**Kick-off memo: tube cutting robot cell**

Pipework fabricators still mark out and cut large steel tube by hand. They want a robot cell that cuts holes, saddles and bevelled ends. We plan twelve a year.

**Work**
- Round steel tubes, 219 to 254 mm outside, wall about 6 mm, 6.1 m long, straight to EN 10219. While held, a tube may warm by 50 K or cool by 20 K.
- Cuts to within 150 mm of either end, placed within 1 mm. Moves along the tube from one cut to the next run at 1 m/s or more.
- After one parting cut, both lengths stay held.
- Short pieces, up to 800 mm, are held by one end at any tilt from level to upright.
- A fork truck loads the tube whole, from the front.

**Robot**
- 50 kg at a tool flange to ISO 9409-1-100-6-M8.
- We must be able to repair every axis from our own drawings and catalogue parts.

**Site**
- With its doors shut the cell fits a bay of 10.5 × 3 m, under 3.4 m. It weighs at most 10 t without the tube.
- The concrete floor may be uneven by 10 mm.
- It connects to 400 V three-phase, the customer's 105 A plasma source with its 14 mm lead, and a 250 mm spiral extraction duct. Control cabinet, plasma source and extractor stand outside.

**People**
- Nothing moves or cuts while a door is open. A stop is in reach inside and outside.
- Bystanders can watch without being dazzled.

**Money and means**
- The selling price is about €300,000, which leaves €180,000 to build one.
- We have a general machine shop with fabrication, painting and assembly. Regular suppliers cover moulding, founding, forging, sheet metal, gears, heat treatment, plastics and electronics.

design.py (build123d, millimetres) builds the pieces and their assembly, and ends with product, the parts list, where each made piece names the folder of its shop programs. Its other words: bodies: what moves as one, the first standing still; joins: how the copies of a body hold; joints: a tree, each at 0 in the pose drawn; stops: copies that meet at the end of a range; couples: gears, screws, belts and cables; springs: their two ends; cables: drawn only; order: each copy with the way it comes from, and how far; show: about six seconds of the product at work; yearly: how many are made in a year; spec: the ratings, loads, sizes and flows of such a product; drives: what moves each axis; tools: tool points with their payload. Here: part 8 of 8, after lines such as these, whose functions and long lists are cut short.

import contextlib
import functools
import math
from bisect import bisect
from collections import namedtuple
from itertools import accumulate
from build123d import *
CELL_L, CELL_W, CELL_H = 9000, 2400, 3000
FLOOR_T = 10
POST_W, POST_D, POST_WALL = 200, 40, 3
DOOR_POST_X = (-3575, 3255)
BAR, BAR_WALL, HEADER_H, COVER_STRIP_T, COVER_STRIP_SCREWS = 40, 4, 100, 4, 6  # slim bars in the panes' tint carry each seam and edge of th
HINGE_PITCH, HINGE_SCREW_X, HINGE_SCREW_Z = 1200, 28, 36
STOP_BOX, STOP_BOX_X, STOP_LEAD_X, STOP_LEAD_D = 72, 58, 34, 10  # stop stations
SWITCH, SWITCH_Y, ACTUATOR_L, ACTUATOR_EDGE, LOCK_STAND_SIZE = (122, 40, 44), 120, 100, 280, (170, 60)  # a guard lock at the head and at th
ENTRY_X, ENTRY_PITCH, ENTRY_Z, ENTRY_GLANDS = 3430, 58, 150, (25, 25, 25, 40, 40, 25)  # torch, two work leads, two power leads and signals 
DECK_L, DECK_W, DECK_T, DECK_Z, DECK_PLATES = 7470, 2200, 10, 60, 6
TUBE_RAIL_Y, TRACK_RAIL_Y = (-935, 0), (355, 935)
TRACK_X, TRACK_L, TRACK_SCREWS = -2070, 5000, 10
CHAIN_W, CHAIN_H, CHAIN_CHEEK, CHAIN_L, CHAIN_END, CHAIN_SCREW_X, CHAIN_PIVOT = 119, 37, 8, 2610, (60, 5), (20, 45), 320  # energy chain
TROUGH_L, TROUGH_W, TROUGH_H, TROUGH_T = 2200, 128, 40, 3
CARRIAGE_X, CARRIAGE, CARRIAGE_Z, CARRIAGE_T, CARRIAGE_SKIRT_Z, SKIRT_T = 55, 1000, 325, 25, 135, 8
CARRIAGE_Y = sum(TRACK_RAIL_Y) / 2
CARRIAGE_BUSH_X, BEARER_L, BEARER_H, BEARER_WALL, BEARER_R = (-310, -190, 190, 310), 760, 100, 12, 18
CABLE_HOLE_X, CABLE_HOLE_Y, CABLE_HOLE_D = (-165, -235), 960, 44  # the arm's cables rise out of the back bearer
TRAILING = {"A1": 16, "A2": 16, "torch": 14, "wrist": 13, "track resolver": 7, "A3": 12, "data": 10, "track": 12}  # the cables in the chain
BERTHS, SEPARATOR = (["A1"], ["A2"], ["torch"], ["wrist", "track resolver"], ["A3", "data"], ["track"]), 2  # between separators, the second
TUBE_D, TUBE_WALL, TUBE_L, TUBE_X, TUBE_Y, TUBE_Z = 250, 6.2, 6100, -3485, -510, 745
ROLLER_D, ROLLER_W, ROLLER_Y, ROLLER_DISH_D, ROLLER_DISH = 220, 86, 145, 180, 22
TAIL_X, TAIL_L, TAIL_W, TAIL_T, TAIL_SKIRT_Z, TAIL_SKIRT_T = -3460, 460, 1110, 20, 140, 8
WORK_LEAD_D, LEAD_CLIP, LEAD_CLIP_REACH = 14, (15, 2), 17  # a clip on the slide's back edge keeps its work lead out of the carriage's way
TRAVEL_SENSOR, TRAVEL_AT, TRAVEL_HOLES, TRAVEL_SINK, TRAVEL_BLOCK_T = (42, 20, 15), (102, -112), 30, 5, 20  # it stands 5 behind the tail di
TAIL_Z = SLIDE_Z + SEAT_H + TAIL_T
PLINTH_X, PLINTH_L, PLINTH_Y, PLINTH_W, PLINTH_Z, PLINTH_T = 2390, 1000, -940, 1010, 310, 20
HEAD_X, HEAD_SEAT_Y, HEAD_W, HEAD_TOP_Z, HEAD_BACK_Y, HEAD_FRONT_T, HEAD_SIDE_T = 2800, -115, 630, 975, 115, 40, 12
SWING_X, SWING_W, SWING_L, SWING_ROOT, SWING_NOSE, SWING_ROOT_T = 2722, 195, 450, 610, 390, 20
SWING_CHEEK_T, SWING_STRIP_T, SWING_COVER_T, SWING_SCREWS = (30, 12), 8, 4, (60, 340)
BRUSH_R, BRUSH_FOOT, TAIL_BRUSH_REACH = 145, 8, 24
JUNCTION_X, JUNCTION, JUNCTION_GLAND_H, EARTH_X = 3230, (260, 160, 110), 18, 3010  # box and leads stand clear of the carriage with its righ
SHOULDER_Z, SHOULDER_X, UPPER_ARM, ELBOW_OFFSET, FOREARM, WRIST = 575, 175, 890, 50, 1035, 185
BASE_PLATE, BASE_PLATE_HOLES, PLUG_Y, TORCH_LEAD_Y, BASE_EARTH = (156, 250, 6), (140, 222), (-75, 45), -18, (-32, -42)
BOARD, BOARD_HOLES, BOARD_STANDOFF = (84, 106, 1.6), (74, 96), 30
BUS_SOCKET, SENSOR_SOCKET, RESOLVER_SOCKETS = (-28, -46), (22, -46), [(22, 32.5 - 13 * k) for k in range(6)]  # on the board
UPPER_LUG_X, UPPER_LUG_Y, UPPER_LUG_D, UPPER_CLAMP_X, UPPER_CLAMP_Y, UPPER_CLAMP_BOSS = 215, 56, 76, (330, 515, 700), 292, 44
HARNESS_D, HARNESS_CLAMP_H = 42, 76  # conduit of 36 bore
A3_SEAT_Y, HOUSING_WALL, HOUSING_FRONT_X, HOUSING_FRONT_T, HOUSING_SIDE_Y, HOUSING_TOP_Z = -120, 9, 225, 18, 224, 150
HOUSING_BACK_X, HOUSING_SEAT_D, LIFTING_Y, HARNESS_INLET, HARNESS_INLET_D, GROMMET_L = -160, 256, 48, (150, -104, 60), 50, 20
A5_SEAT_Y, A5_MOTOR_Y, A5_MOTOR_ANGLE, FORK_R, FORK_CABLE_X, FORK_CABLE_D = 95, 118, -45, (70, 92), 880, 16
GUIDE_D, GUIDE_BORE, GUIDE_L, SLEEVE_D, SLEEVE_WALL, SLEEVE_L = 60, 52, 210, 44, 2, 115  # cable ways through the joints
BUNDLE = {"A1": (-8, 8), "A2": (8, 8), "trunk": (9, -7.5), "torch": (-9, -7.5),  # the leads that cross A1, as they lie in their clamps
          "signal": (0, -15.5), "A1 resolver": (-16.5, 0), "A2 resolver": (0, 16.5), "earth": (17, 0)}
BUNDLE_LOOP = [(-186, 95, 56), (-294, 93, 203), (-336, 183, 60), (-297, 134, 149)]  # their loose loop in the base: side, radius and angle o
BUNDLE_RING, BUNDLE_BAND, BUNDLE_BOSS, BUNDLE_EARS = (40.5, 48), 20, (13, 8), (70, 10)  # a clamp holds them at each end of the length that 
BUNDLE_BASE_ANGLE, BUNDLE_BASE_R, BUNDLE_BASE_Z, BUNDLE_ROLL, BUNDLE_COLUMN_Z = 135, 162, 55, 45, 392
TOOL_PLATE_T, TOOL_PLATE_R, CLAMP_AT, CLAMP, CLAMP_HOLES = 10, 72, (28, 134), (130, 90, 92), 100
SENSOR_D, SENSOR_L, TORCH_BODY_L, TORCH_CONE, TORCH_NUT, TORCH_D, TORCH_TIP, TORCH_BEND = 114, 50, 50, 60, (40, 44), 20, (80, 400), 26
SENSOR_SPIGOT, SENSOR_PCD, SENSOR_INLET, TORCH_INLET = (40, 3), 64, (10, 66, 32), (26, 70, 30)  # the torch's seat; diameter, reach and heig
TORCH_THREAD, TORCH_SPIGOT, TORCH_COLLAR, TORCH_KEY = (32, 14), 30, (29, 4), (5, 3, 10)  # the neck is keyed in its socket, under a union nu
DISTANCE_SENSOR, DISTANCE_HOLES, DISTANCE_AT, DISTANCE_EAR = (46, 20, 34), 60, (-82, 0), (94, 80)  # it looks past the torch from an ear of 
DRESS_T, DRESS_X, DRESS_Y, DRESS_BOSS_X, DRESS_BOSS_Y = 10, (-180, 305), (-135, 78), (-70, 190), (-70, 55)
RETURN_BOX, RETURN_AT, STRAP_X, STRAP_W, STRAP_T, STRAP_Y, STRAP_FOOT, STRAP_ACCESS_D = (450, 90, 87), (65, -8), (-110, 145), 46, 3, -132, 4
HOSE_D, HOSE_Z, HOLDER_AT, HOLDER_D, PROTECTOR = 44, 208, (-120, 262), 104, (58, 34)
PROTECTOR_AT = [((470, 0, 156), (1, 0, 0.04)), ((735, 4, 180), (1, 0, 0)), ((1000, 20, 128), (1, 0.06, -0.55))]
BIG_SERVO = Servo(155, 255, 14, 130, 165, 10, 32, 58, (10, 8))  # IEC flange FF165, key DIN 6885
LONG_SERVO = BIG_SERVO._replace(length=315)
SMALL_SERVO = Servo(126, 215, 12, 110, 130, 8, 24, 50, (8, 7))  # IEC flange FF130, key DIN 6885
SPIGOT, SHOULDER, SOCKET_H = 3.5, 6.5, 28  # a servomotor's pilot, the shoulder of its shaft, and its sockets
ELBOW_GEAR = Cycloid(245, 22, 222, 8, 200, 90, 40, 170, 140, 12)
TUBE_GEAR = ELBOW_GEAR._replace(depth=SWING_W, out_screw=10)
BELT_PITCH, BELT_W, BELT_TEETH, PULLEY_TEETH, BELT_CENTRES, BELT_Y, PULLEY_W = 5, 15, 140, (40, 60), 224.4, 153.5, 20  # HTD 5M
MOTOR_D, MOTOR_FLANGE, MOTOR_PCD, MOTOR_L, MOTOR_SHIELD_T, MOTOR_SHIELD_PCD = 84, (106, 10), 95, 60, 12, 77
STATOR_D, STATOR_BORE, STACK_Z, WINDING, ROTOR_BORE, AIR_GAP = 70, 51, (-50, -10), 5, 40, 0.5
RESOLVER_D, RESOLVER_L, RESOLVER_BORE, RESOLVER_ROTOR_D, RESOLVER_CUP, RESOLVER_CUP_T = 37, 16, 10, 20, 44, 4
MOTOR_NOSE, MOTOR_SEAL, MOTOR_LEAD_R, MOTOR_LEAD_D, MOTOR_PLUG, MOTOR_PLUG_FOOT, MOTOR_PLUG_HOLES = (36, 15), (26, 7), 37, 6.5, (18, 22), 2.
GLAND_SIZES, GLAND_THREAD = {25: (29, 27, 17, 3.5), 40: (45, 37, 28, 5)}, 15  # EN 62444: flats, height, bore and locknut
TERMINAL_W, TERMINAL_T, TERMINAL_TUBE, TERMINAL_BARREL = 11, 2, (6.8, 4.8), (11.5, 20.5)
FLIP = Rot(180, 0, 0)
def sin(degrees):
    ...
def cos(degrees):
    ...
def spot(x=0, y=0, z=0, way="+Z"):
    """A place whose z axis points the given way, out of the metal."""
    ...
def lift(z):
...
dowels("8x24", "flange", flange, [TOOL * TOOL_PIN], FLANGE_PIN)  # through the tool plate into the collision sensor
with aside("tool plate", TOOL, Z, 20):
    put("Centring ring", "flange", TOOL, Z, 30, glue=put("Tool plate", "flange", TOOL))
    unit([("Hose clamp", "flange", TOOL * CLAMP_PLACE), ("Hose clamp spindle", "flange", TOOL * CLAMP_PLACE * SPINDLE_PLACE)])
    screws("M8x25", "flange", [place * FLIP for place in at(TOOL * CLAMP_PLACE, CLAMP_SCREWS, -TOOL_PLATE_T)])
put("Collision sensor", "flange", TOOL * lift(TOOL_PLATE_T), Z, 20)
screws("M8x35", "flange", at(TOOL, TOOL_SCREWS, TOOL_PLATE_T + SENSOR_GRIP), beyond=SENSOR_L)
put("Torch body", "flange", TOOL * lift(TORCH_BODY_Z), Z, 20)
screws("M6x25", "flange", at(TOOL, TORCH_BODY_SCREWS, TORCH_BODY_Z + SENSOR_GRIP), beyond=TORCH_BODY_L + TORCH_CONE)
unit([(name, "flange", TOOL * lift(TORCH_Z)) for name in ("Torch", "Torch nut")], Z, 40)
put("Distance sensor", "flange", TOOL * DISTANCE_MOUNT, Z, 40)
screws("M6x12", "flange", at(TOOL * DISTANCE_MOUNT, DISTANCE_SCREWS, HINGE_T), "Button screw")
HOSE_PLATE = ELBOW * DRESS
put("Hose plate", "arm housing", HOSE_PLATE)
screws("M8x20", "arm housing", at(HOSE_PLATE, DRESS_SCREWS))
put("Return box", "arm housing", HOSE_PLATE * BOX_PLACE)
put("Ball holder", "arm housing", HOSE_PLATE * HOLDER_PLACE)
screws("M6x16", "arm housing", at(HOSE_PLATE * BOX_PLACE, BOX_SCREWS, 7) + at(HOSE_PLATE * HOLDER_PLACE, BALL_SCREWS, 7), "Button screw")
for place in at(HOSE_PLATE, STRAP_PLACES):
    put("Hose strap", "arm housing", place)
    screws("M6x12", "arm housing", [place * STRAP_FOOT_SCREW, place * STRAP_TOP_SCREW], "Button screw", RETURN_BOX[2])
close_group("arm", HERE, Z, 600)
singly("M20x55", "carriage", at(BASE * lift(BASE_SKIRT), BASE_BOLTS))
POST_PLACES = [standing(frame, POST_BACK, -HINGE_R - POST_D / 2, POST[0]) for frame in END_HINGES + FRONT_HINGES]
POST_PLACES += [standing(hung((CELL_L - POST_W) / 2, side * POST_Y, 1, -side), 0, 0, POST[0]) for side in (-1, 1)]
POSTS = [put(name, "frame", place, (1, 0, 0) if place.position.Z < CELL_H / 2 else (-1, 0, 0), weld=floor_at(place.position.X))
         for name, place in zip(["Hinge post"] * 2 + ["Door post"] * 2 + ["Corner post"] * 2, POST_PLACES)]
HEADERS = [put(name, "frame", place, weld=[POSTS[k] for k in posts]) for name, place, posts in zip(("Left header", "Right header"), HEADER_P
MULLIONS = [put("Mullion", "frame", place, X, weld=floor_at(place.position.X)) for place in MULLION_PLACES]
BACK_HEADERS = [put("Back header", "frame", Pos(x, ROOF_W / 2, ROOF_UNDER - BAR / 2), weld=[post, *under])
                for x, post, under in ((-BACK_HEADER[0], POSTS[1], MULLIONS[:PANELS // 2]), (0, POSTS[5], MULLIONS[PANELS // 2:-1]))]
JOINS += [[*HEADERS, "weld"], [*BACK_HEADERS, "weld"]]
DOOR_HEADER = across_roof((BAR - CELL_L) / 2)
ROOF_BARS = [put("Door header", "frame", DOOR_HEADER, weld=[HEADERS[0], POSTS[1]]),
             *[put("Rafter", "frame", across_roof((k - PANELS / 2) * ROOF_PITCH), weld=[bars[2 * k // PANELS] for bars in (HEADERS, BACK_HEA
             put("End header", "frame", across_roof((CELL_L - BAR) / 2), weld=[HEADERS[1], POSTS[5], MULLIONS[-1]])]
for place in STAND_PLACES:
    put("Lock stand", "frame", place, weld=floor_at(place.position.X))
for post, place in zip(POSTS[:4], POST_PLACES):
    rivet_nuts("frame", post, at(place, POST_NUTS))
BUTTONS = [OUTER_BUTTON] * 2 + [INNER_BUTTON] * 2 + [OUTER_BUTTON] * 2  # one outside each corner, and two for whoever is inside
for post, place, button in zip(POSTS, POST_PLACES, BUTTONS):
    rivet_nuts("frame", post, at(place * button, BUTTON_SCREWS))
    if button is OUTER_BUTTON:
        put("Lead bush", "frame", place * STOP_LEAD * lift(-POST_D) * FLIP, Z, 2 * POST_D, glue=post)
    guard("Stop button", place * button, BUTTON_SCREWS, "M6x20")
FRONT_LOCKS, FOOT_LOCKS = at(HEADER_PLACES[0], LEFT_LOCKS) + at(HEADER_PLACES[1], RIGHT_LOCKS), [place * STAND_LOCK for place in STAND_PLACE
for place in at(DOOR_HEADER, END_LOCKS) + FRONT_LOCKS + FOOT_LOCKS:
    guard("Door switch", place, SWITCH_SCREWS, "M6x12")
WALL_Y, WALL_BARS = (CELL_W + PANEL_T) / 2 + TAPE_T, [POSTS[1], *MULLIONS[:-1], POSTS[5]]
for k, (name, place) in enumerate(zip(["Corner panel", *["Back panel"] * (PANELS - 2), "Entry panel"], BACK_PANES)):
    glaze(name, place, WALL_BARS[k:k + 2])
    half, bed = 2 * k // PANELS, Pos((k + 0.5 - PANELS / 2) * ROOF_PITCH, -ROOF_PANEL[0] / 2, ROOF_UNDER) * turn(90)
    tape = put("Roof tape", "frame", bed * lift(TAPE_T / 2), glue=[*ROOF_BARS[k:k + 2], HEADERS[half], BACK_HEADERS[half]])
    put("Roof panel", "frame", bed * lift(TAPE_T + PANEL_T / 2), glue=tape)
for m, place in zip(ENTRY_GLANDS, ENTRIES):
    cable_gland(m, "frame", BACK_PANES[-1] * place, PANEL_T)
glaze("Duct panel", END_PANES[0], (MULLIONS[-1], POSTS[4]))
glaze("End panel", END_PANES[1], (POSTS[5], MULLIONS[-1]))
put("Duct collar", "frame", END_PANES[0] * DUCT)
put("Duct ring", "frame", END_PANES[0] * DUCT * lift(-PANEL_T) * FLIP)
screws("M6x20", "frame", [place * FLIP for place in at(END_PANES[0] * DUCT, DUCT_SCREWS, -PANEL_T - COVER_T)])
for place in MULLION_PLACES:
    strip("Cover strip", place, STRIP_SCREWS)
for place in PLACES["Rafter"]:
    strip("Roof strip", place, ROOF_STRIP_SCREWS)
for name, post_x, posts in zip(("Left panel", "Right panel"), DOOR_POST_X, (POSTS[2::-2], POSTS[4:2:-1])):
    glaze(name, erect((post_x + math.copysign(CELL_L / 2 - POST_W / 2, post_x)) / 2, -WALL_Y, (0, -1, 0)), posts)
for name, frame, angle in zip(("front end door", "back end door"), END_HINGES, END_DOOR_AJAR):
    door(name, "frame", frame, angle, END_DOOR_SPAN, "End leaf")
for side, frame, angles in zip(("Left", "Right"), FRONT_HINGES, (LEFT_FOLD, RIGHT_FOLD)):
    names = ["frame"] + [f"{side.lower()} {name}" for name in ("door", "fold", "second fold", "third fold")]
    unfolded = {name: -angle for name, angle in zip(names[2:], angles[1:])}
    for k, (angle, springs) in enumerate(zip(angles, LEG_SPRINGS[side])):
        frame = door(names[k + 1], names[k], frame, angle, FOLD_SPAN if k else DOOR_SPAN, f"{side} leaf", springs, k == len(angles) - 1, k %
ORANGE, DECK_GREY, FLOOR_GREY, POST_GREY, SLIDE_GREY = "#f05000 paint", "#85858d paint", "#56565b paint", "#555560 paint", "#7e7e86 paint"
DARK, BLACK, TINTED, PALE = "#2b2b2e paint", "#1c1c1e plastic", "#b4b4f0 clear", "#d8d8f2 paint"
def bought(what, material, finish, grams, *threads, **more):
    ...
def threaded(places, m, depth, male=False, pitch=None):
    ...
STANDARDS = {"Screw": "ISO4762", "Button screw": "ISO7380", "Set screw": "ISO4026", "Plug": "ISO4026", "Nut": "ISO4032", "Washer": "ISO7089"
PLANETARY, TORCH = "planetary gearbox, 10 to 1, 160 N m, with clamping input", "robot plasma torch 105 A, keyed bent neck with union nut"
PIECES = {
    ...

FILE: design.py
    "Swing cap": bought("snap-in cap for a 42 mm hole in 8 mm plate", "PA6", "#f05000 plastic", 4.6, flexible=True),
    "Lead bush": bought("flanged nylon cable bush for a 10 mm hole, bore 7, 40 long", "PA6", BLACK, 2),
    "Grommet": bought("rubber grommet sleeve for a 50 mm hole, bore 42", "rubber", "black rubber", 14),
    "Earth terminal": bought("bare ring terminal 10 mm2, M6", "copper", "tin", 3.6),
    "Key 5x5x20": bought("parallel key DIN6885 A 5 x 5 x 20, steel C45", "steel C45", "bright steel", 3.7),
    "Key 4x4x16": bought("parallel key DIN6885 A 4 x 4 x 16, steel C45", "steel C45", "bright steel", 1.9),
    "Motor pulley": bought("timing pulley HTD 5M, 40 teeth, 15 mm belt, bore 14, keyway", "aluminium 6061", "aluminium", 165, threaded([PULLEY_SET_SCREW * lift(2)], 5, 10)),
    "Wrist pulley": bought("timing pulley HTD 5M, 60 teeth, 15 mm belt, hubless, with the maker's stepped bore and side holes", "aluminium 6061", "aluminium", 270),
    "Belt": bought("timing belt round-tooth 5 mm, 15 wide, endless, 700 long, 140 teeth", "rubber", "black rubber", 36, flexible=True),

    "Standoff": bought("hexagon standoff M3 x 30", "brass", "nickel", 6, threaded([lift(BOARD_STANDOFF), FLIP], 3, 8)),
    "Power connector": bought("modular heavy-duty connector 24B, 830 V, 6 poles of 70 A, 4 of 40 A and 20 of 16 A, keyed socket and hooded plug with four M25 glands", "aluminium", DARK, 1100),
    "Connector": bought("heavy-duty signal connector 6B, 24 V 10 A, keyed socket and hooded plug with an M20 gland", "aluminium", DARK, 600),
    "Harness clamp": bought(f"conduit clamp {HARNESS_D}", "PA6", BLACK, 100),
    "Bundle clamp": bought("rubber-lined two-screw pipe clamp, 38 to 43, with M8 boss", "steel", "zinc steel", 70, threaded([FLIP], 8, BUNDLE_BOSS[1])),
    "Collision sensor": bought("torch collision sensor 24 V, ISO 9409-1-100, with a keyed M8 socket", "aluminium", "#141416 paint", 1150, threaded(at(lift(SENSOR_L), TORCH_BODY_SCREWS), 6, 16)),
    "Torch body": bought("robot plasma torch body 105 A, 6 bar, in an insulating housing, with a coupling for its 14 mm lead and a keyed socket for the neck", "PA6-GF30", "#141416 plastic", 1450,
                         threaded([lift(TORCH_BODY_L + TORCH_CONE + TORCH_THREAD[1])], *TORCH_THREAD, male=True, pitch=1.5)),
    "Torch": bought(TORCH, "stainless steel", "stainless steel", 850),
    "Torch nut": bought(TORCH, "stainless steel", "stainless steel", 250, threaded([lift(TORCH_THREAD[1] + 1)], *TORCH_THREAD, pitch=1.5)),
    "Hose clamp": bought("hose pack end clamp 44", "PA6", BLACK, 760, threaded([place * FLIP for place in CLAMP_SCREWS], 8, 18)),
    "Hose clamp spindle": bought("hose pack end clamp 44", "aluminium", "aluminium", 75),
    "Return box": bought("hose pack retraction unit 44, with spring", "aluminium", "#141416 paint", 3800,
                         threaded([Pos(x - RETURN_AT[0], 0, RETURN_BOX[2]) for x in STRAP_X], 6, 12)),
    "Ball holder": bought("hose pack ball holder 44", "PA6", BLACK, 520),
    "Earth brush": bought("earth brush 200 A in a spring holder", "brass", "grey steel", 420),
    "Tail brush": bought("earth brush 200 A in a short spring holder", "brass", "grey steel", 300),
    "Lead clip": bought(f"rubber-lined cable clip DIN3016-1, {WORK_LEAD_D} x {LEAD_CLIP[0]}, for M6", "steel", "zinc steel", 11),
    "Travel sensor": bought("inductive distance sensor 24 V, analogue, 0 to 8 mm, error 0.2 mm, flat housing 42 x 20 x 15", "zinc", DARK, 45),
    "Distance sensor": bought("laser distance sensor 24 V, 100 to 600 mm, error 0.5 mm, laser class 2, on a screwed foot", "aluminium", "#141416 paint", 130),
    "Junction box": bought("junction box 1000 V with 57 A terminals and a gland for each cable, IP65", "steel", DARK, 3200),
    **{name: bought(f"lift-off hinge 120 x 90 x 4, pin 10, {hand.lower()}, screwed, 1.5 kN each", "stainless steel", POST_GREY, 235)
       for hand in ("Left", "Right") for name in (f"{hand} hinge", f"{hand} hinge leaf")},
    "Stop button": bought("emergency stop station 24 V, two channels, with key reset", "PC", "#c0281e plastic", 220),
    "Door switch": bought("coded safety door switch 24 V, two channels, with a locking magnet of 500 N and a latch of 30 N", "PA6", "#c4c4d0 plastic", 600),
    "Door actuator": bought("coded armature for a locking door switch", "steel", "zinc steel", 280),
    **{name: {"bought": f"{STANDARDS[name.rsplit(' ', 1)[0]]} {name.split()[-1]}", "finish": "black steel"} for name in PLACES if name.rsplit(" ", 1)[0] in STANDARDS},
}


def cable(d, finish, *runs):
    """Each run is a body, its frame, and stations of (x, y, z, heading)."""
    return {"d": d, "finish": finish, "through": [[name, point(frame, *station[:3]), heading(frame, station[3])] for name, frame, *stations in runs for station in stations]}


def servo_plug(servo, host, motor, x):
    y, z = servo.square / 2 + SOCKET_H - 12, 0.22 * servo.length + 33 - servo.length
    return host, motor, (x, y, z + 45, BACK), (x, y, z, BACK)


def beside(run, offset):
    """The same stations, so far aside."""
    return *run[:2], *[(*(Vector(station[:3]) + Vector(offset)), station[3]) for station in run[2:]]


def servo_leads(servo, host, motor, power, resolver, *runs, apart=(0, 0, 13)):
    """Power with brake, and resolver, each from its own start: they run side by side, and lie along the motor from its flange to its angled plugs."""
    return [cable(TRAILING["A3" if servo is SMALL_SERVO else "A1"], SHEATH, *power, *runs, servo_plug(servo, host, motor, -16)),
            cable(7, SHEATH, *resolver, *[beside(run, apart) for run in runs], servo_plug(servo, host, motor, 16))]


def wrist_leads(host, motor, *runs):
    """One cable to the motor's plug; from its socket, leads to stator, brake and resolver."""
    x, y, z = MOTOR_SOCKET_X, MOTOR_PLUG[0] / 2, BRAKE_Z - RESOLVER_CUP_T
    return [cable(7, SHEATH, *runs, (host, motor, (x, y + 18, z - 12, MINUS_Y), (x, y, z - 12, MINUS_Y))),
            cable(5, SHEATH, (host, motor, (-MOTOR_LEAD_R, 0, z, Z), (-MOTOR_LEAD_R, 0, -MOTOR_L, Z), (2.5 - STATOR_D / 2, 0, STACK_Z[0] - 3.5, (1, 0, 0.5)))),
            cable(2, SHEATH, (host, motor, (x, -y, z - 9, MINUS_Y), (x + 2, -y - 13, z, Z), (x + 4, -y - 10, z + 12, (1, 0.6, 0.5)))),
            cable(2, SHEATH, (host, motor, (x + y, 0, z - 19, X), (2 - RESOLVER_D / 2, 0, RESOLVER_Z - RESOLVER_L, Z)))]


def gland(name, way=Z):
    return "frame", JUNCTION_BOX, (*GLANDS[name][:2], JUNCTION[2] + JUNCTION_GLAND_H, way)


def entry(k):
    """From outside the back wall, through its gland, down on to the deck and past the buffer's bracket."""
    x = ENTRY_X + k * ENTRY_PITCH
    return "frame", HERE, (x, WALL_Y + 60, ENTRY_Z, MINUS_Y), (x, WALL_Y - 30, ENTRY_Z, MINUS_Y), (x, WALL_Y - 300, DECK_Z + 14, MINUS_Y), (x, CARRIAGE_Y - 90, DECK_Z + 14, MINUS_Y)


def supply(d, k, name):
    return cable(d, SHEATH, entry(k), ("frame", HERE, (JUNCTION_X - GLANDS[name][0] + 110, 400, DECK_Z + 40, (-1, -0.6, 0.2))), gland(name, BACK))


def earthing(d, start, body_name, place, *between):
    return cable(d, "#9cb820 plastic", start, *between, (body_name, place * TERMINAL_AXIS, (0, 0, TERMINAL_BARREL[1] + 12, BACK), (0, 0, TERMINAL_BARREL[1], BACK)))


def round_the_box(x, y):
    """From a gland back along the junction box's left side, and over to the earth screw."""
    top = JUNCTION[2] + JUNCTION_GLAND_H
    return "frame", JUNCTION_BOX, ((x + BESIDE_BOX) / 2, y + 25, top + 28, (BESIDE_BOX - x, 50, 0)), (BESIDE_BOX, y + 50, top, BACK), (BESIDE_BOX, 20, 80, (0, 1, -1)), (BESIDE_BOX + 50, 75, 15, (1, 0, -0.4))


def chain_loop(y, rise=0):
    """From the fixed end along the trough, and round the chain's radius of 125 to its end under the carriage."""
    low, high = FLOOR_T + TROUGH_T + CHAIN_H / 2, CARRIAGE_UNDER - CHAIN_H / 2
    r, end = (high - low) / 2, CARRIAGE_X + CHAIN_PIVOT
    bend = (CHAIN_X + end + math.pi * r - CHAIN_L) / 2
    return (("frame", HERE, (CHAIN_X, y, low + rise, MINUS_X)),
            ("carriage", HERE, (bend, y, low + rise, MINUS_X), (bend - r + rise, y, low + r, Z), (bend, y, high - rise, X), (end, y, high - rise, X)))


def middle(widths, k):
    return sum(widths[:k]) + (widths[k] - sum(widths)) / 2


def lane(name):
    """Its place where the cables lie side by side."""
    return middle([d + 0.8 for d in TRAILING.values()], list(TRAILING).index(name))


def berth(name):
    """Its place across the chain, and above the chain's middle."""
    k, names = next((k, names) for k, names in enumerate(BERTHS) if name in names)
    room = CHAIN_H / 2 - CHAIN_END[1] - 1 - TRAILING[name] / 2
    return CHAIN_Y + middle([1.1 * TRAILING[first] + SEPARATOR for first, *_ in BERTHS], k), 0 if len(names) == 1 else room if names.index(name) else -room


def trailing(name, *start):
    """Down into the trough, through the energy chain, and round into the back bearer."""
    y, inside, mouth = CHAIN_Y + lane(name), TRACK_RAIL_Y[1] + lane(name), CARRIAGE_X + BEARER_L / 2
    chain_y, rise = berth(name)
    return (*start, ("frame", HERE, (TRACK_X + TRACK_L, y, DECK_Z + 12, MINUS_X), *[(x, y, FLOOR_T + 12, MINUS_X) for x in (TRACK_X + TRACK_L - 300, CHAIN_X + 250)]), *chain_loop(chain_y, rise),
            ("carriage", HERE, (mouth, chain_y, CARRIAGE_UNDER - CHAIN_H / 2 - rise, X), (mouth + (y - inside) / 2, (y + inside) / 2, BEARER_Z + 16, MINUS_Y), (mouth, inside, BEARER_Z, MINUS_X)))


def to_track(name):
    """From the junction box across the deck, under the right-hand buffer."""
    x = TRACK_X + TRACK_L + 150 + lane(name)
    return trailing(name, gland(name), ("frame", HERE, (x, CARRIAGE_Y - 90, DECK_Z + 11, Y), (x, TRACK_RAIL_Y[1], DECK_Z + 11, Y)))


def to_track_motor(name, x):
    """On through the bearer, and out of its other end."""
    return cable(TRAILING[name], SHEATH, *to_track(name),
                 ("carriage", Pos(CARRIAGE_X - BEARER_L / 2, 0, BEARER_Z), (0, TRACK_RAIL_Y[1] + lane(name), 0, MINUS_X), (-95, TRACK_RAIL_Y[1] - 70, 0, MINUS_Y),
                  (-95, CARRIAGE_Y, 0, MINUS_Y), ((x - 95) / 2, CARRIAGE_Y - 45, -10, X)), servo_plug(SMALL_SERVO, "carriage", TRACK_MOTOR, x))


def out_of_carriage(hole, angle):
    """Up through the bearer and the top, beside the arm's base."""
    x, y = CARRIAGE_X + CABLE_HOLE_X[hole] + 12 * cos(angle), CABLE_HOLE_Y + 12 * sin(angle)
    return "carriage", HERE, (x + 60, y, BEARER_Z - 24, MINUS_X), (x, y, CARRIAGE_UNDER - BEARER_WALL, Z), (x, y, CARRIAGE_Z, Z)


def to_plug(name, side, k, angle):
    """In an arch, down into a gland of its own."""
    outlet = CONNECTORS * PLUG_PLACES[side] * plug_outlets(PLUGS[side])[k]
    return cable(TRAILING[name], SHEATH, *to_track(name), out_of_carriage(side, angle),
                 ("carriage", HERE, (CARRIAGE_X + CABLE_HOLE_X[side], outlet.position.Y, outlet.position.Z, Z)),
                 ("carriage", HERE, ((CARRIAGE_X + CABLE_HOLE_X[side] + outlet.position.X) / 2, outlet.position.Y, outlet.position.Z + 50 + 60 * side, X)), ("carriage", outlet, (0, 0, 0, BACK)))


@functools.cache
def loop_frames():
    """The bundle's sections from the base's clamp to the guide tube; each looks back toward the clamp."""
    frames = [BASE * spot(0, 0, BASE_CEILING_Z + 10, "-Z")]
    for side, r, angle in BUNDLE_LOOP:
        parts = math.ceil(angle / 60)
        for _ in range(parts):
            frames.append(frames[-1] * turn(side) * Pos(r, 0, 0) * Rot(0, angle / parts, 0) * Pos(-r, 0, 0) * turn(-side))
    eye = BASE * BASE_BUNDLE_CLAMP * BUNDLE_EYE * turn(BUNDLE_ROLL)
    return [eye * lift(side * BUNDLE_BAND / 2) for side in (1, -1)] + frames[-2::-1]


def up_the_base(name):
    """From the base's clamp round a loose loop and up the guide tube to the column's clamp: all of this length takes A1's twist."""
    x, y = BUNDLE[name]
    return (*[("carriage", frame, (x, -y, 0, BACK)) for frame in loop_frames()],
            ("column", COLUMN, *[(x, y, BUNDLE_COLUMN_Z + side * BUNDLE_BAND / 2, Z) for side in (-1, 1)]))


def under_plug(x, *fall):
    """Down from the power connector, and round toward the base's clamp."""
    return "carriage", CONNECTORS * PLUG_PLACES[0] * Pos(x, 0, 0), (0, 0, 0, BACK), (*fall, (*fall[:2], 0))

def off_board(y):
    return "carriage", BOARD_PLACE, (BOARD[0] / 2 + 25, y, 14, X)


def into_conduit(y, z, x=6):
    return "column", COLUMN * COLUMN_CLAMP_PLACE, (x, y, HARNESS_CLAMP_H + z, MINUS_X)


def out_of_conduit(x, z):
    return beside(("arm housing", ELBOW, (*HARNESS_INLET, Y), (HARNESS_INLET[0], HARNESS_INLET[1] + 30, HARNESS_INLET[2], Y)), (x, 0, z))


def through_swivel(x, z):
    return (("frame", HERE, (HEAD_X + x, 150, TUBE_Z - 90, (-0.2, -0.4, 1)), (HEAD_X + x, 40, TUBE_Z + z, MINUS_Y)), ("swing arm", HERE, (HEAD_X + x, SWING_ROOT_Y - 5, TUBE_Z + z, MINUS_Y)))


def to_ledge(k, lane, way):
    """From its gland off the deck's right end, toward its front edge or the back of the trough."""
    gap, end, low, across = 3.2 + 6.2 * lane, DECK_L / 2, FLOOR_T + 3.5, (0, way, 0)
    y = CHAIN_Y + TROUGH_W / 2 + gap if way > 0 else -DECK_W / 2 - gap
    return y, low, (gland(f"stop {k}"), ("frame", HERE, (JUNCTION_X + 260, 250 + 7 * k, DECK_Z + 6, X), (end - 10, 250 + 7 * k, DECK_Z + 6, X),
                                         (end + 80 + gap, 250 + way * 160, low, across), (end + 80 + gap, y - way * 100, low, across)))


def stop_line(k, lane, post, y, side, height, *more):
    """Along the deck's edge, and so high up one side of a post."""
    x, y, _ = point(POST_PLACES[post], 0, y, side * (POST_D / 2 + 20))
    lane_y, low, runs = to_ledge(k, lane, math.copysign(1, y))
    along = [(x - 90, lane_y, low, X)] if x > DECK_L / 2 else [(DECK_L / 2 - 20, lane_y, low, MINUS_X), (x + 70, lane_y, low, MINUS_X)]
    return cable(6, LEAD_GREY, *runs, ("frame", HERE, *along, (x, y, 90, Z), (x, y, height, Z)), *more)


def button_line(lane, post):
    """Into an inner station from below, or through the post into the back of an outer one."""
    if BUTTONS[post] is INNER_BUTTON:
        return stop_line(post, lane, post, -STOP_BOX_X + 22, -1, DOOR_Z - STOP_BOX / 2)
    return stop_line(post, lane, post, STOP_LEAD_X, 1, DOOR_Z - 30, ("frame", POST_PLACES[post] * STOP_LEAD, (0, 0, -POST_D, Z), (0, 0, 0, Z)))


def into_lock(place, side, *reaches):
    """Along a header, into one end of a lock."""
    return "frame", place, *[(side * reach, 0, 14, (-side, 0, 0)) for reach in (*reaches, SWITCH[0] / 2)]


def lock_link(last, place, *between):
    """From one lock on to the next."""
    return cable(6, LEAD_GREY, ("frame", last, (-SWITCH[0] / 2, 0, 14, MINUS_X)), *between, into_lock(place, 1))


def along_deck(*xs):
    return "frame", HERE, *[(x, 12 - DECK_W / 2, DECK_Z + 3.5, MINUS_X) for x in xs]


def to_hose_pack(d, offset):
    """From a branch at the conduit's end, behind the arm housing, into the hose."""
    return cable(d, SHEATH, beside(("arm housing", ELBOW, (HARNESS_INLET[0], -170, HARNESS_INLET[2] + 20, (0, 0.3, 1)), (60, -142, 140, MINUS_X), (-140, -70, 132, (-0.3, 1, 0)), (-135, 190, 124, Y)),
                                   (-offset, -offset, 0)), ("arm housing", HOSE_PLATE * HOLDER_PLACE, (3 - offset, 0, -DRESS_T - 2, Z), (3 - offset, 0, 12, Z)))


MINUS_X, MINUS_Y, SHEATH, LEAD_GREY = (-1, 0, 0), (0, -1, 0), "black rubber", "#606066 plastic"
GUIDE_TOP, CONDUIT_Y = BASE_CEILING_Z + GUIDE_L, -UPPER_CLAMP_Y - HARNESS_CLAMP_H
IN_SOCKET, BESIDE_BOX = BOARD[2] + 3, JUNCTION[0] / 2 + 4
IN_FOREARM = ("forearm", FORE, (A5_MOTOR_X - 120, 0, 0, X))


# Supply, through the glands in the back wall. The cabinet with its main switch and 32 A fuses, the plasma source and the fume extractor are left out.
#   560 V DC link, 40 A, from 400 V three-phase, 13.5 kVA: nine amplifiers, each with its own current limit.
#   24 V, 25 A, in fused branches: brakes (1 A each, the wrist's 0.5 A), resolver board (0.4 A), sixteen guard locks (0.6 A each), stop circuit and sensors (1 A).
#   Plasma source, 105 A and air at 6 bar: one unbroken lead up the base, the conduit and the hose pack to the coupling of the insulated torch body;
#   back from either end of the tube through its chuck, hub, brush and a work lead of its own, so that none of it needs a bearing.
#   Protective earth: a screw each on the welded frame, the arm's connector plate and the column, and a core to each motor.
# All leads in the energy chain, the torch's too, are chain cables for a moving bend of 7.5 diameters; those that cross A1 are robot cables for a twist of 180 degrees a metre each way.
# Motor cables are screened, for 90 C. At 40 C, five loaded together in the covered chain, 6 mm2 carries 24 A, 1.5 mm2 10.6 A and 0.75 mm2 5 A.
# Swivel (18 A, 40 peak): 4 x 6 mm2. Track and tube (9 A, 20 peak): 4 x 1.5 mm2. Each with the brake's pair, and a resolver cable, from the junction box.
# A1 (22 A, 48 peak) and A2 (18 A, 40 peak): 4 x 6 mm2 each, on 70 A poles, by the energy chain, power connector and guide tube. A3 (9 A, 20 peak): 4 x 1.5 mm2, on 40 A poles.
#   A4 to A6 (3 A, 8 peak) and the arm's two brake circuits: 18 x 0.75 mm2, on 16 A poles. From the power connector, A3 to A6 share one trunk through guide tube and conduit.
# Resolvers A1 and A2: a cable each; A3 to A6 and the tool's two sensors: the signal trunk. They end on J3 to J9 of the resolver board; its bus and 24 V: data cable, signal connector, J1.
#   It samples all six within 15 microseconds at each crest of their 10 kHz carrier, and reports every 0.25 ms; the amplifiers carry each angle on by its speed.
# Six stop stations, and a guard lock at head and foot of all eight leaves: two channels to the safety controller, which brakes the axes, then cuts link and plasma source by contactors and drops all brakes.
#   Drives and torch are on only while every door is shut and locked, and a door is let go only at standstill. Safe zones keep arm and torch 100 mm from the glazing.
# Fume: the extractor draws 2,500 m3 an hour through the duct collar; fresh air comes in under the doors.
CABLES = [
    supply(26, 3, "power 1"), supply(26, 4, "power 2"), supply(14, 5, "signals"),
    earthing(6, gland("earth"), "frame", PLINTH_BACK * PLINTH_EARTH, round_the_box(*GLANDS["earth"][:2])),
    earthing(6, ("carriage", CONNECTORS, (0, PLUG_Y[0] - 8, 0, BACK)), "carriage", CONNECTORS * PLATE_EARTH),
    *[cable(CHAIN_H, "#77777e plastic", *chain_loop(CHAIN_Y + k * (CHAIN_W - CHAIN_H) / 2)) for k in (-1, 0, 1)],
    *[to_plug(name, 0, k, angle) for k, (name, angle) in enumerate((("A1", 90), ("A2", 0), ("A3", 180), ("wrist", 270)))], to_plug("data", 1, 0, 90),
    cable(TRAILING["torch"], SHEATH, *trailing("torch", entry(0)[:4], ("frame", HERE, (ENTRY_X - 110, CHAIN_Y + lane("torch"), ENTRY_Z - 25, (-1, 0, -0.3)))), out_of_carriage(1, 270),
          ("carriage", CONNECTORS * TORCH_GLAND, (-125, -110, -75, (-0.2, 1, 0.2)), (-138, 0, 40, Z), (-69, 0, 109, X), (0, 0, 40, BACK), (0, 0, -GLAND_THREAD, BACK), (52, 23, -66, (1, 0.45, 0.1))),
          *up_the_base("torch"), into_conduit(7, 7)),
    to_track_motor("track", -16), to_track_motor("track resolver", 16),
    *servo_leads(BIG_SERVO, "frame", SWIVEL_MOTOR, [gland("swivel")], [gland("swivel resolver")],
                 ("frame", HERE, (JUNCTION_X - GLANDS["swivel"][0] - 20, 265, 340, (-0.3, 0, 1)), (2925, 110, 620, (-0.2, -0.5, 1))), apart=(0, 13, 0)),
    *servo_leads(SMALL_SERVO, "swing arm", TUBE_DRIVE * lift(-TUBE_GEAR.depth) * turn(90), [gland("tube")], [gland("tube resolver")],
                 ("frame", HERE, (JUNCTION_X - GLANDS["tube"][0] - 10, 265, 340, Z)), *through_swivel(4, -10),
                 ("swing arm", SWING_FACE * Pos(*SWING_CABLE_HOLE[:2], -SWING_W), (-4, 0, 30, BACK), (-4, 0, -10, BACK)), apart=(10, 0, 0)),
    cable(WORK_LEAD_D, SHEATH, entry(1), ("frame", HERE, (JUNCTION_X + 130, 400, 230, (-1, -0.4, 1)), (JUNCTION_X - BESIDE_BOX, 310, CARRIAGE_Z + 90, (-1, -0.4, 0.8))), *through_swivel(-10, 8),
          ("swing arm", SWING_FACE * EARTH_HOLE, (0, 0, -SWING_CHEEK_T[0] - 4, Z), (0, 0, 4, Z)), ("swing arm", SWING_FACE, (-13, BRUSH_R, 45, X))),
    cable(WORK_LEAD_D, SHEATH, entry(2), ("frame", HERE, (JUNCTION_X, 330, DECK_Z + 8, (-1, -0.3, 0)), (PLINTH_X, 88, DECK_Z + 8, MINUS_X), (TAIL_X + 500, 88, DECK_Z + 8, MINUS_X)),
          ("tailstock", TAIL_CLIP_AT * LEAD_CLIP_EYE, *[(0, 0, side * LEAD_CLIP[0] / 2, Z) for side in (-1, 1)]),
          ("tailstock", HERE, (TAIL_X - LEAD_CLIP_REACH, 25, TAIL_Z + 68, MINUS_Y), (TAIL_X, TUBE_Y + 300, TAIL_Z + 20, (0, -1, 0.3))),
          ("tailstock", TAIL_BRUSH_AT, (-150, BRUSH_R + 90, 22, (0.7, -0.7, 0)), (-13, BRUSH_R, 22, X))),
    cable(5, SHEATH, gland("travel"), ("frame", HERE, (JUNCTION_X - 170, 300, DECK_Z + 24, (-1, -0.3, 0)), (PLINTH_X, 102, DECK_Z + 4, MINUS_X), (TAIL_X + 500, 102, DECK_Z + 4, MINUS_X)),
          ("tailstock", TAIL_CLIP_AT * LEAD_CLIP_EYE, *[(0, WORK_LEAD_D, side * LEAD_CLIP[0] / 2, Z) for side in (-1, 1)]),
          ("tailstock", HERE, (TAIL_X - LEAD_CLIP_REACH, 25, TAIL_Z + 82, MINUS_Y), (TAIL_X, TUBE_Y + 300, TAIL_Z + 34, (0, -1, 0.3))),
          ("tailstock", TAIL_BRUSH_AT, (-165, BRUSH_R + 75, 22, (0.7, -0.7, 0))),
          ("tailstock", TRAVEL_PLACE, (-TRAVEL_SENSOR[0] / 2, 0, TRAVEL_BLOCK_T + TRAVEL_SENSOR[2] / 2, X))),
    *[button_line(lane, post) for post, lane in enumerate((1, 1, 2, 3, 5, 2))],
    *[stop_line(6 + k, 0, k, 0, 1, DOOR_Z + HINGE_PITCH, into_lock(DOOR_HEADER * END_LOCKS[k], 2 * k - 1, ROOF_W / 2 - 3 * SWITCH_Y)) for k in (0, 1)],
    stop_line(8, 4, 3, 0, -1, DOOR_Z + HINGE_PITCH, into_lock(FRONT_LOCKS[-1], 1, DOOR_POST_X[1] - POST_W - FRONT_LOCKS[-1].position.X)),
    *[lock_link(last, place) for place, last in zip(FRONT_LOCKS, FRONT_LOCKS[1:])],
    cable(6, LEAD_GREY, gland("stop 9"), ("frame", HERE, (JUNCTION_X + 260, 313, DECK_Z + 6, X), (DECK_L / 2 - 20, 313, DECK_Z + 6, X)),
          ("frame", HERE, (DECK_L / 2 + 30, 250, DECK_Z + 6, MINUS_Y), (DECK_L / 2 + 30, 120, DECK_Z - 20, MINUS_Y), (DECK_L / 2 + 30, 200 - DECK_W / 2, DECK_Z - 20, MINUS_Y), (DECK_L / 2 + 30, 80 - DECK_W / 2, DECK_Z + 10, MINUS_Y)),
          along_deck(DECK_L / 2 - 80, LOCK_X[-1] + 200), into_lock(FOOT_LOCKS[-1], 1)),
    *[lock_link(last, place, along_deck(last.position.X - 200, place.position.X + 200)) for place, last in zip(FOOT_LOCKS[2:], FOOT_LOCKS[3:])],
    cable(6, LEAD_GREY, ("frame", FOOT_LOCKS[2], (-SWITCH[0] / 2, 0, 14, MINUS_X)), along_deck(LOCK_X[0] - 200, 10 - DECK_L / 2),
          ("frame", HERE, (-DECK_L / 2 - 150, 12 - DECK_W / 2, FLOOR_T + 3.5, MINUS_X), (BAR / 2 - CELL_L / 2, 250 - DECK_W / 2, FLOOR_T + 3.5, Y)), into_lock(FOOT_LOCKS[1], -1, 3 * SWITCH_Y)),
    cable(6, LEAD_GREY, ("frame", FOOT_LOCKS[1], (SWITCH[0] / 2, 0, 14, X)), into_lock(FOOT_LOCKS[0], -1)),
    cable(15, SHEATH, under_plug(40, 55, 50, -72), *up_the_base("trunk"), into_conduit(-8, 7)),

    cable(4, SHEATH, ("carriage", CONNECTORS * PLUG_PLACES[1], (0, 0, 0, BACK)), ("carriage", BOARD_PLACE, (*BUS_SOCKET, IN_SOCKET, BACK))),
    *[cable(3, SHEATH, ("carriage", BOARD_PLACE, (*socket, IN_SOCKET, Z)), off_board(y)) for socket, y in zip((*RESOLVER_SOCKETS, SENSOR_SOCKET), (12, 2, *[-10] * 5))],
    cable(9, SHEATH, off_board(-10), *up_the_base("signal"), into_conduit(0, -5)),
    earthing(6, under_plug(-40, 85, 40, -97), "column", COLUMN * COLUMN_EARTH_PLACE, *up_the_base("earth"), ("column", COLUMN, (27, -20, GUIDE_TOP + 41, (0.5, -1, -0.2)))),
    *servo_leads(LONG_SERVO, "column", COLUMN * A1_MOTOR, [under_plug(-15, 60, 50, -77), *up_the_base("A1")], [off_board(12), *up_the_base("A1 resolver")],
                 ("column", COLUMN, (-50, 55, GUIDE_TOP + 85, (-1, 1, 0))), apart=(-2, -15, 11)),
    *servo_leads(BIG_SERVO, "column", COLUMN * A2_MOTOR, [under_plug(15, 60, 55, -82), *up_the_base("A2")], [off_board(2), ("carriage", BASE, (-162, 60, 48, (1, 0.4, -0.7))), *up_the_base("A2 resolver")],
                 ("column", COLUMN, (5, 100, GUIDE_TOP + 130, (0.2, 1, 0.2))), apart=(0, 0, -15)),
    cable(HARNESS_D, SHEATH, (*into_conduit(0, 0, 20), (-20, 0, HARNESS_CLAMP_H, MINUS_X)), ("column", COLUMN, (10, -240, 440, (0.45, -1, 0)), (130, -345, 490, (0.7, -0.2, 0.7))),
          ("upper arm", UPPER, (120, -358, -40, (1, -0.05, 0)), *[(x, CONDUIT_Y, 0, X) for x in UPPER_CLAMP_X],
           (810, -365, -130, (0.3, 0, -1)), (900, -345, -300, (1, 0.1, -0.3)), (975, -330, -200, (-0.1, 0.1, 1))),
          ("arm housing", ELBOW, (HARNESS_INLET[0] - 20, -230, HARNESS_INLET[2], (0.3, 1, 0)), (*HARNESS_INLET, Y))),
    *servo_leads(SMALL_SERVO, "arm housing", ELBOW * A3_DRIVE * lift(-ELBOW_GEAR.depth), [out_of_conduit(-8, -3)], [out_of_conduit(-6, 9)],
                 ("arm housing", ELBOW, (80, -5, 82, (-1, 0.5, 0))), apart=(0, 0, 10)),
    *wrist_leads("arm housing", ELBOW * A4_MOTOR, out_of_conduit(4, 10), ("arm housing", ELBOW, (135, 10, 72, (-0.2, 1, 0)), (107, 62, 48, (0, 0.1, -1)))),
    cable(14, SHEATH, out_of_conduit(7, -3), ("arm housing", ELBOW, (HOUSING_FRONT_X - HOUSING_FRONT_T, 0, ELBOW_OFFSET, X)), ("forearm", FORE, (FOREARM_X + 20, 0, 0, X)), IN_FOREARM),
    *wrist_leads("forearm", FORE * A5_MOTOR_FITTED, IN_FOREARM),
    *wrist_leads("wrist", HAND * A6_MOTOR, IN_FOREARM,
                 ("forearm", FORE, (A5_MOTOR_X, -35, 0, X), (FORK_CABLE_X, 30, 0, Y), (FORK_CABLE_X, FORK_Y + 10, 0, Y), (FORK_CABLE_X + 35, BELT_Y + 22, 0, X), (FOREARM - 24, BELT_Y + 22, 0, X)),
                 ("wrist", HAND, (0, BELT_Y, 0, MINUS_Y), (0, WRIST_SEAT_Y, 8, MINUS_Y), (-8, 34, 44, (-0.3, -0.7, 1)), (-34, -8, 54, (-0.5, -1, -0.2)))),
    to_hose_pack(TRAILING["torch"], 0), to_hose_pack(5, 10),
    cable(HOSE_D, SHEATH, ("arm housing", HOSE_PLATE * HOLDER_PLACE, (0, 0, 0.7 * HOLDER_D, (-0.6, 0, 1))),
          ("arm housing", ELBOW, (-290, 262, 285, (-1, -0.3, 0.25)), (-350, 125, 315, (0, -1, 0)), (-275, 8, 265, (1, -0.4, -0.6)), (RETURN_AT[0] - RETURN_BOX[0] / 2 - 22, RETURN_AT[1], HOSE_Z, X))),
    cable(HOSE_D - 2, "#9c9ca4 plastic", ("arm housing", ELBOW, (RETURN_AT[0] + RETURN_BOX[0] / 2 + 22, RETURN_AT[1], HOSE_Z, X)), ("forearm", FORE, *[(*where, way) for where, way in PROTECTOR_AT]),
          ("flange", TOOL, (*CLAMP_AT, -CLAMP[2], Z))),
    *[cable(PROTECTOR[0], BLACK, ("forearm", FORE, *[(*(Vector(where) + Vector(way).normalized() * side * PROTECTOR[1] / 2), way) for side in (-1, 1)])) for where, way in PROTECTOR_AT],
    *[cable(d, SHEATH, ("flange", TOOL * Pos(*CLAMP_AT), (0, y, -CLAMP[2], Z), (0, y, TOOL_PLATE_T, Z)), ("flange", TOOL * lift(z) * lead_inlet(inlet), (0, 0, 0, BACK)))
      for d, y, z, inlet in ((TRAILING["torch"], 4, TORCH_BODY_Z, TORCH_INLET), (5, -10, TOOL_PLATE_T, SENSOR_INLET))],
    cable(4, SHEATH, ("flange", TOOL * Pos(*CLAMP_AT), (-15, 0, -CLAMP[2], Z), (-15, 0, TOOL_PLATE_T, Z)),  # it branches off the sensors' cable in the clamp
          ("flange", TOOL * DISTANCE_MOUNT, (DISTANCE_SENSOR[0] / 2, 0, 24, MINUS_X))),
]


def rolling(angle):
    """The tube turns, and takes the rollers and the tail spindle with it."""
    return {"tube": angle, "tail spindle": -angle, **{name: angle * TUBE_D / ROLLER_D for name in BODIES if name.endswith("roller")}}


product = {
    "name": "Tube cutting robot cell",
    "yearly": 12,
    "pieces": PIECES,
    "bodies": BODIES,
    "joins": JOINS,
    "joints": JOINTS,
    "stops": STOPS,
    "springs": SPRINGS,
    "couples": COUPLES,
    "drives": DRIVES,
    "tools": [{"on": "Tool flange-1", "at": point(TOOL), "payload_kg": 50}],
    "cables": CABLES,
    "order": ORDER,
    "show": [{"move": {"A2": -14, "A3": -10, "track": -1200}, "seconds": 1.2},
             {"move": {"A2": 0, "A3": 0}, "seconds": 0.6},
             {"move": rolling(360), "seconds": 1.5, "steady": True},
             {"move": {"A2": -6, "A3": -2, "track": 1100, "A1": 20, "A4": 25, "A5": -10, "A6": 60}, "seconds": 1.3},
             {"move": {**rolling(180), "A1": -8, "A4": -25, "A6": -60}, "seconds": 1},
             {"move": {**rolling(0), "track": 0, "A1": 0, "A2": 0, "A3": 0, "A4": 0, "A5": 0, "A6": 0}, "seconds": 1}],
    "spec": {"grams": 7500000, "volts": 400},
}
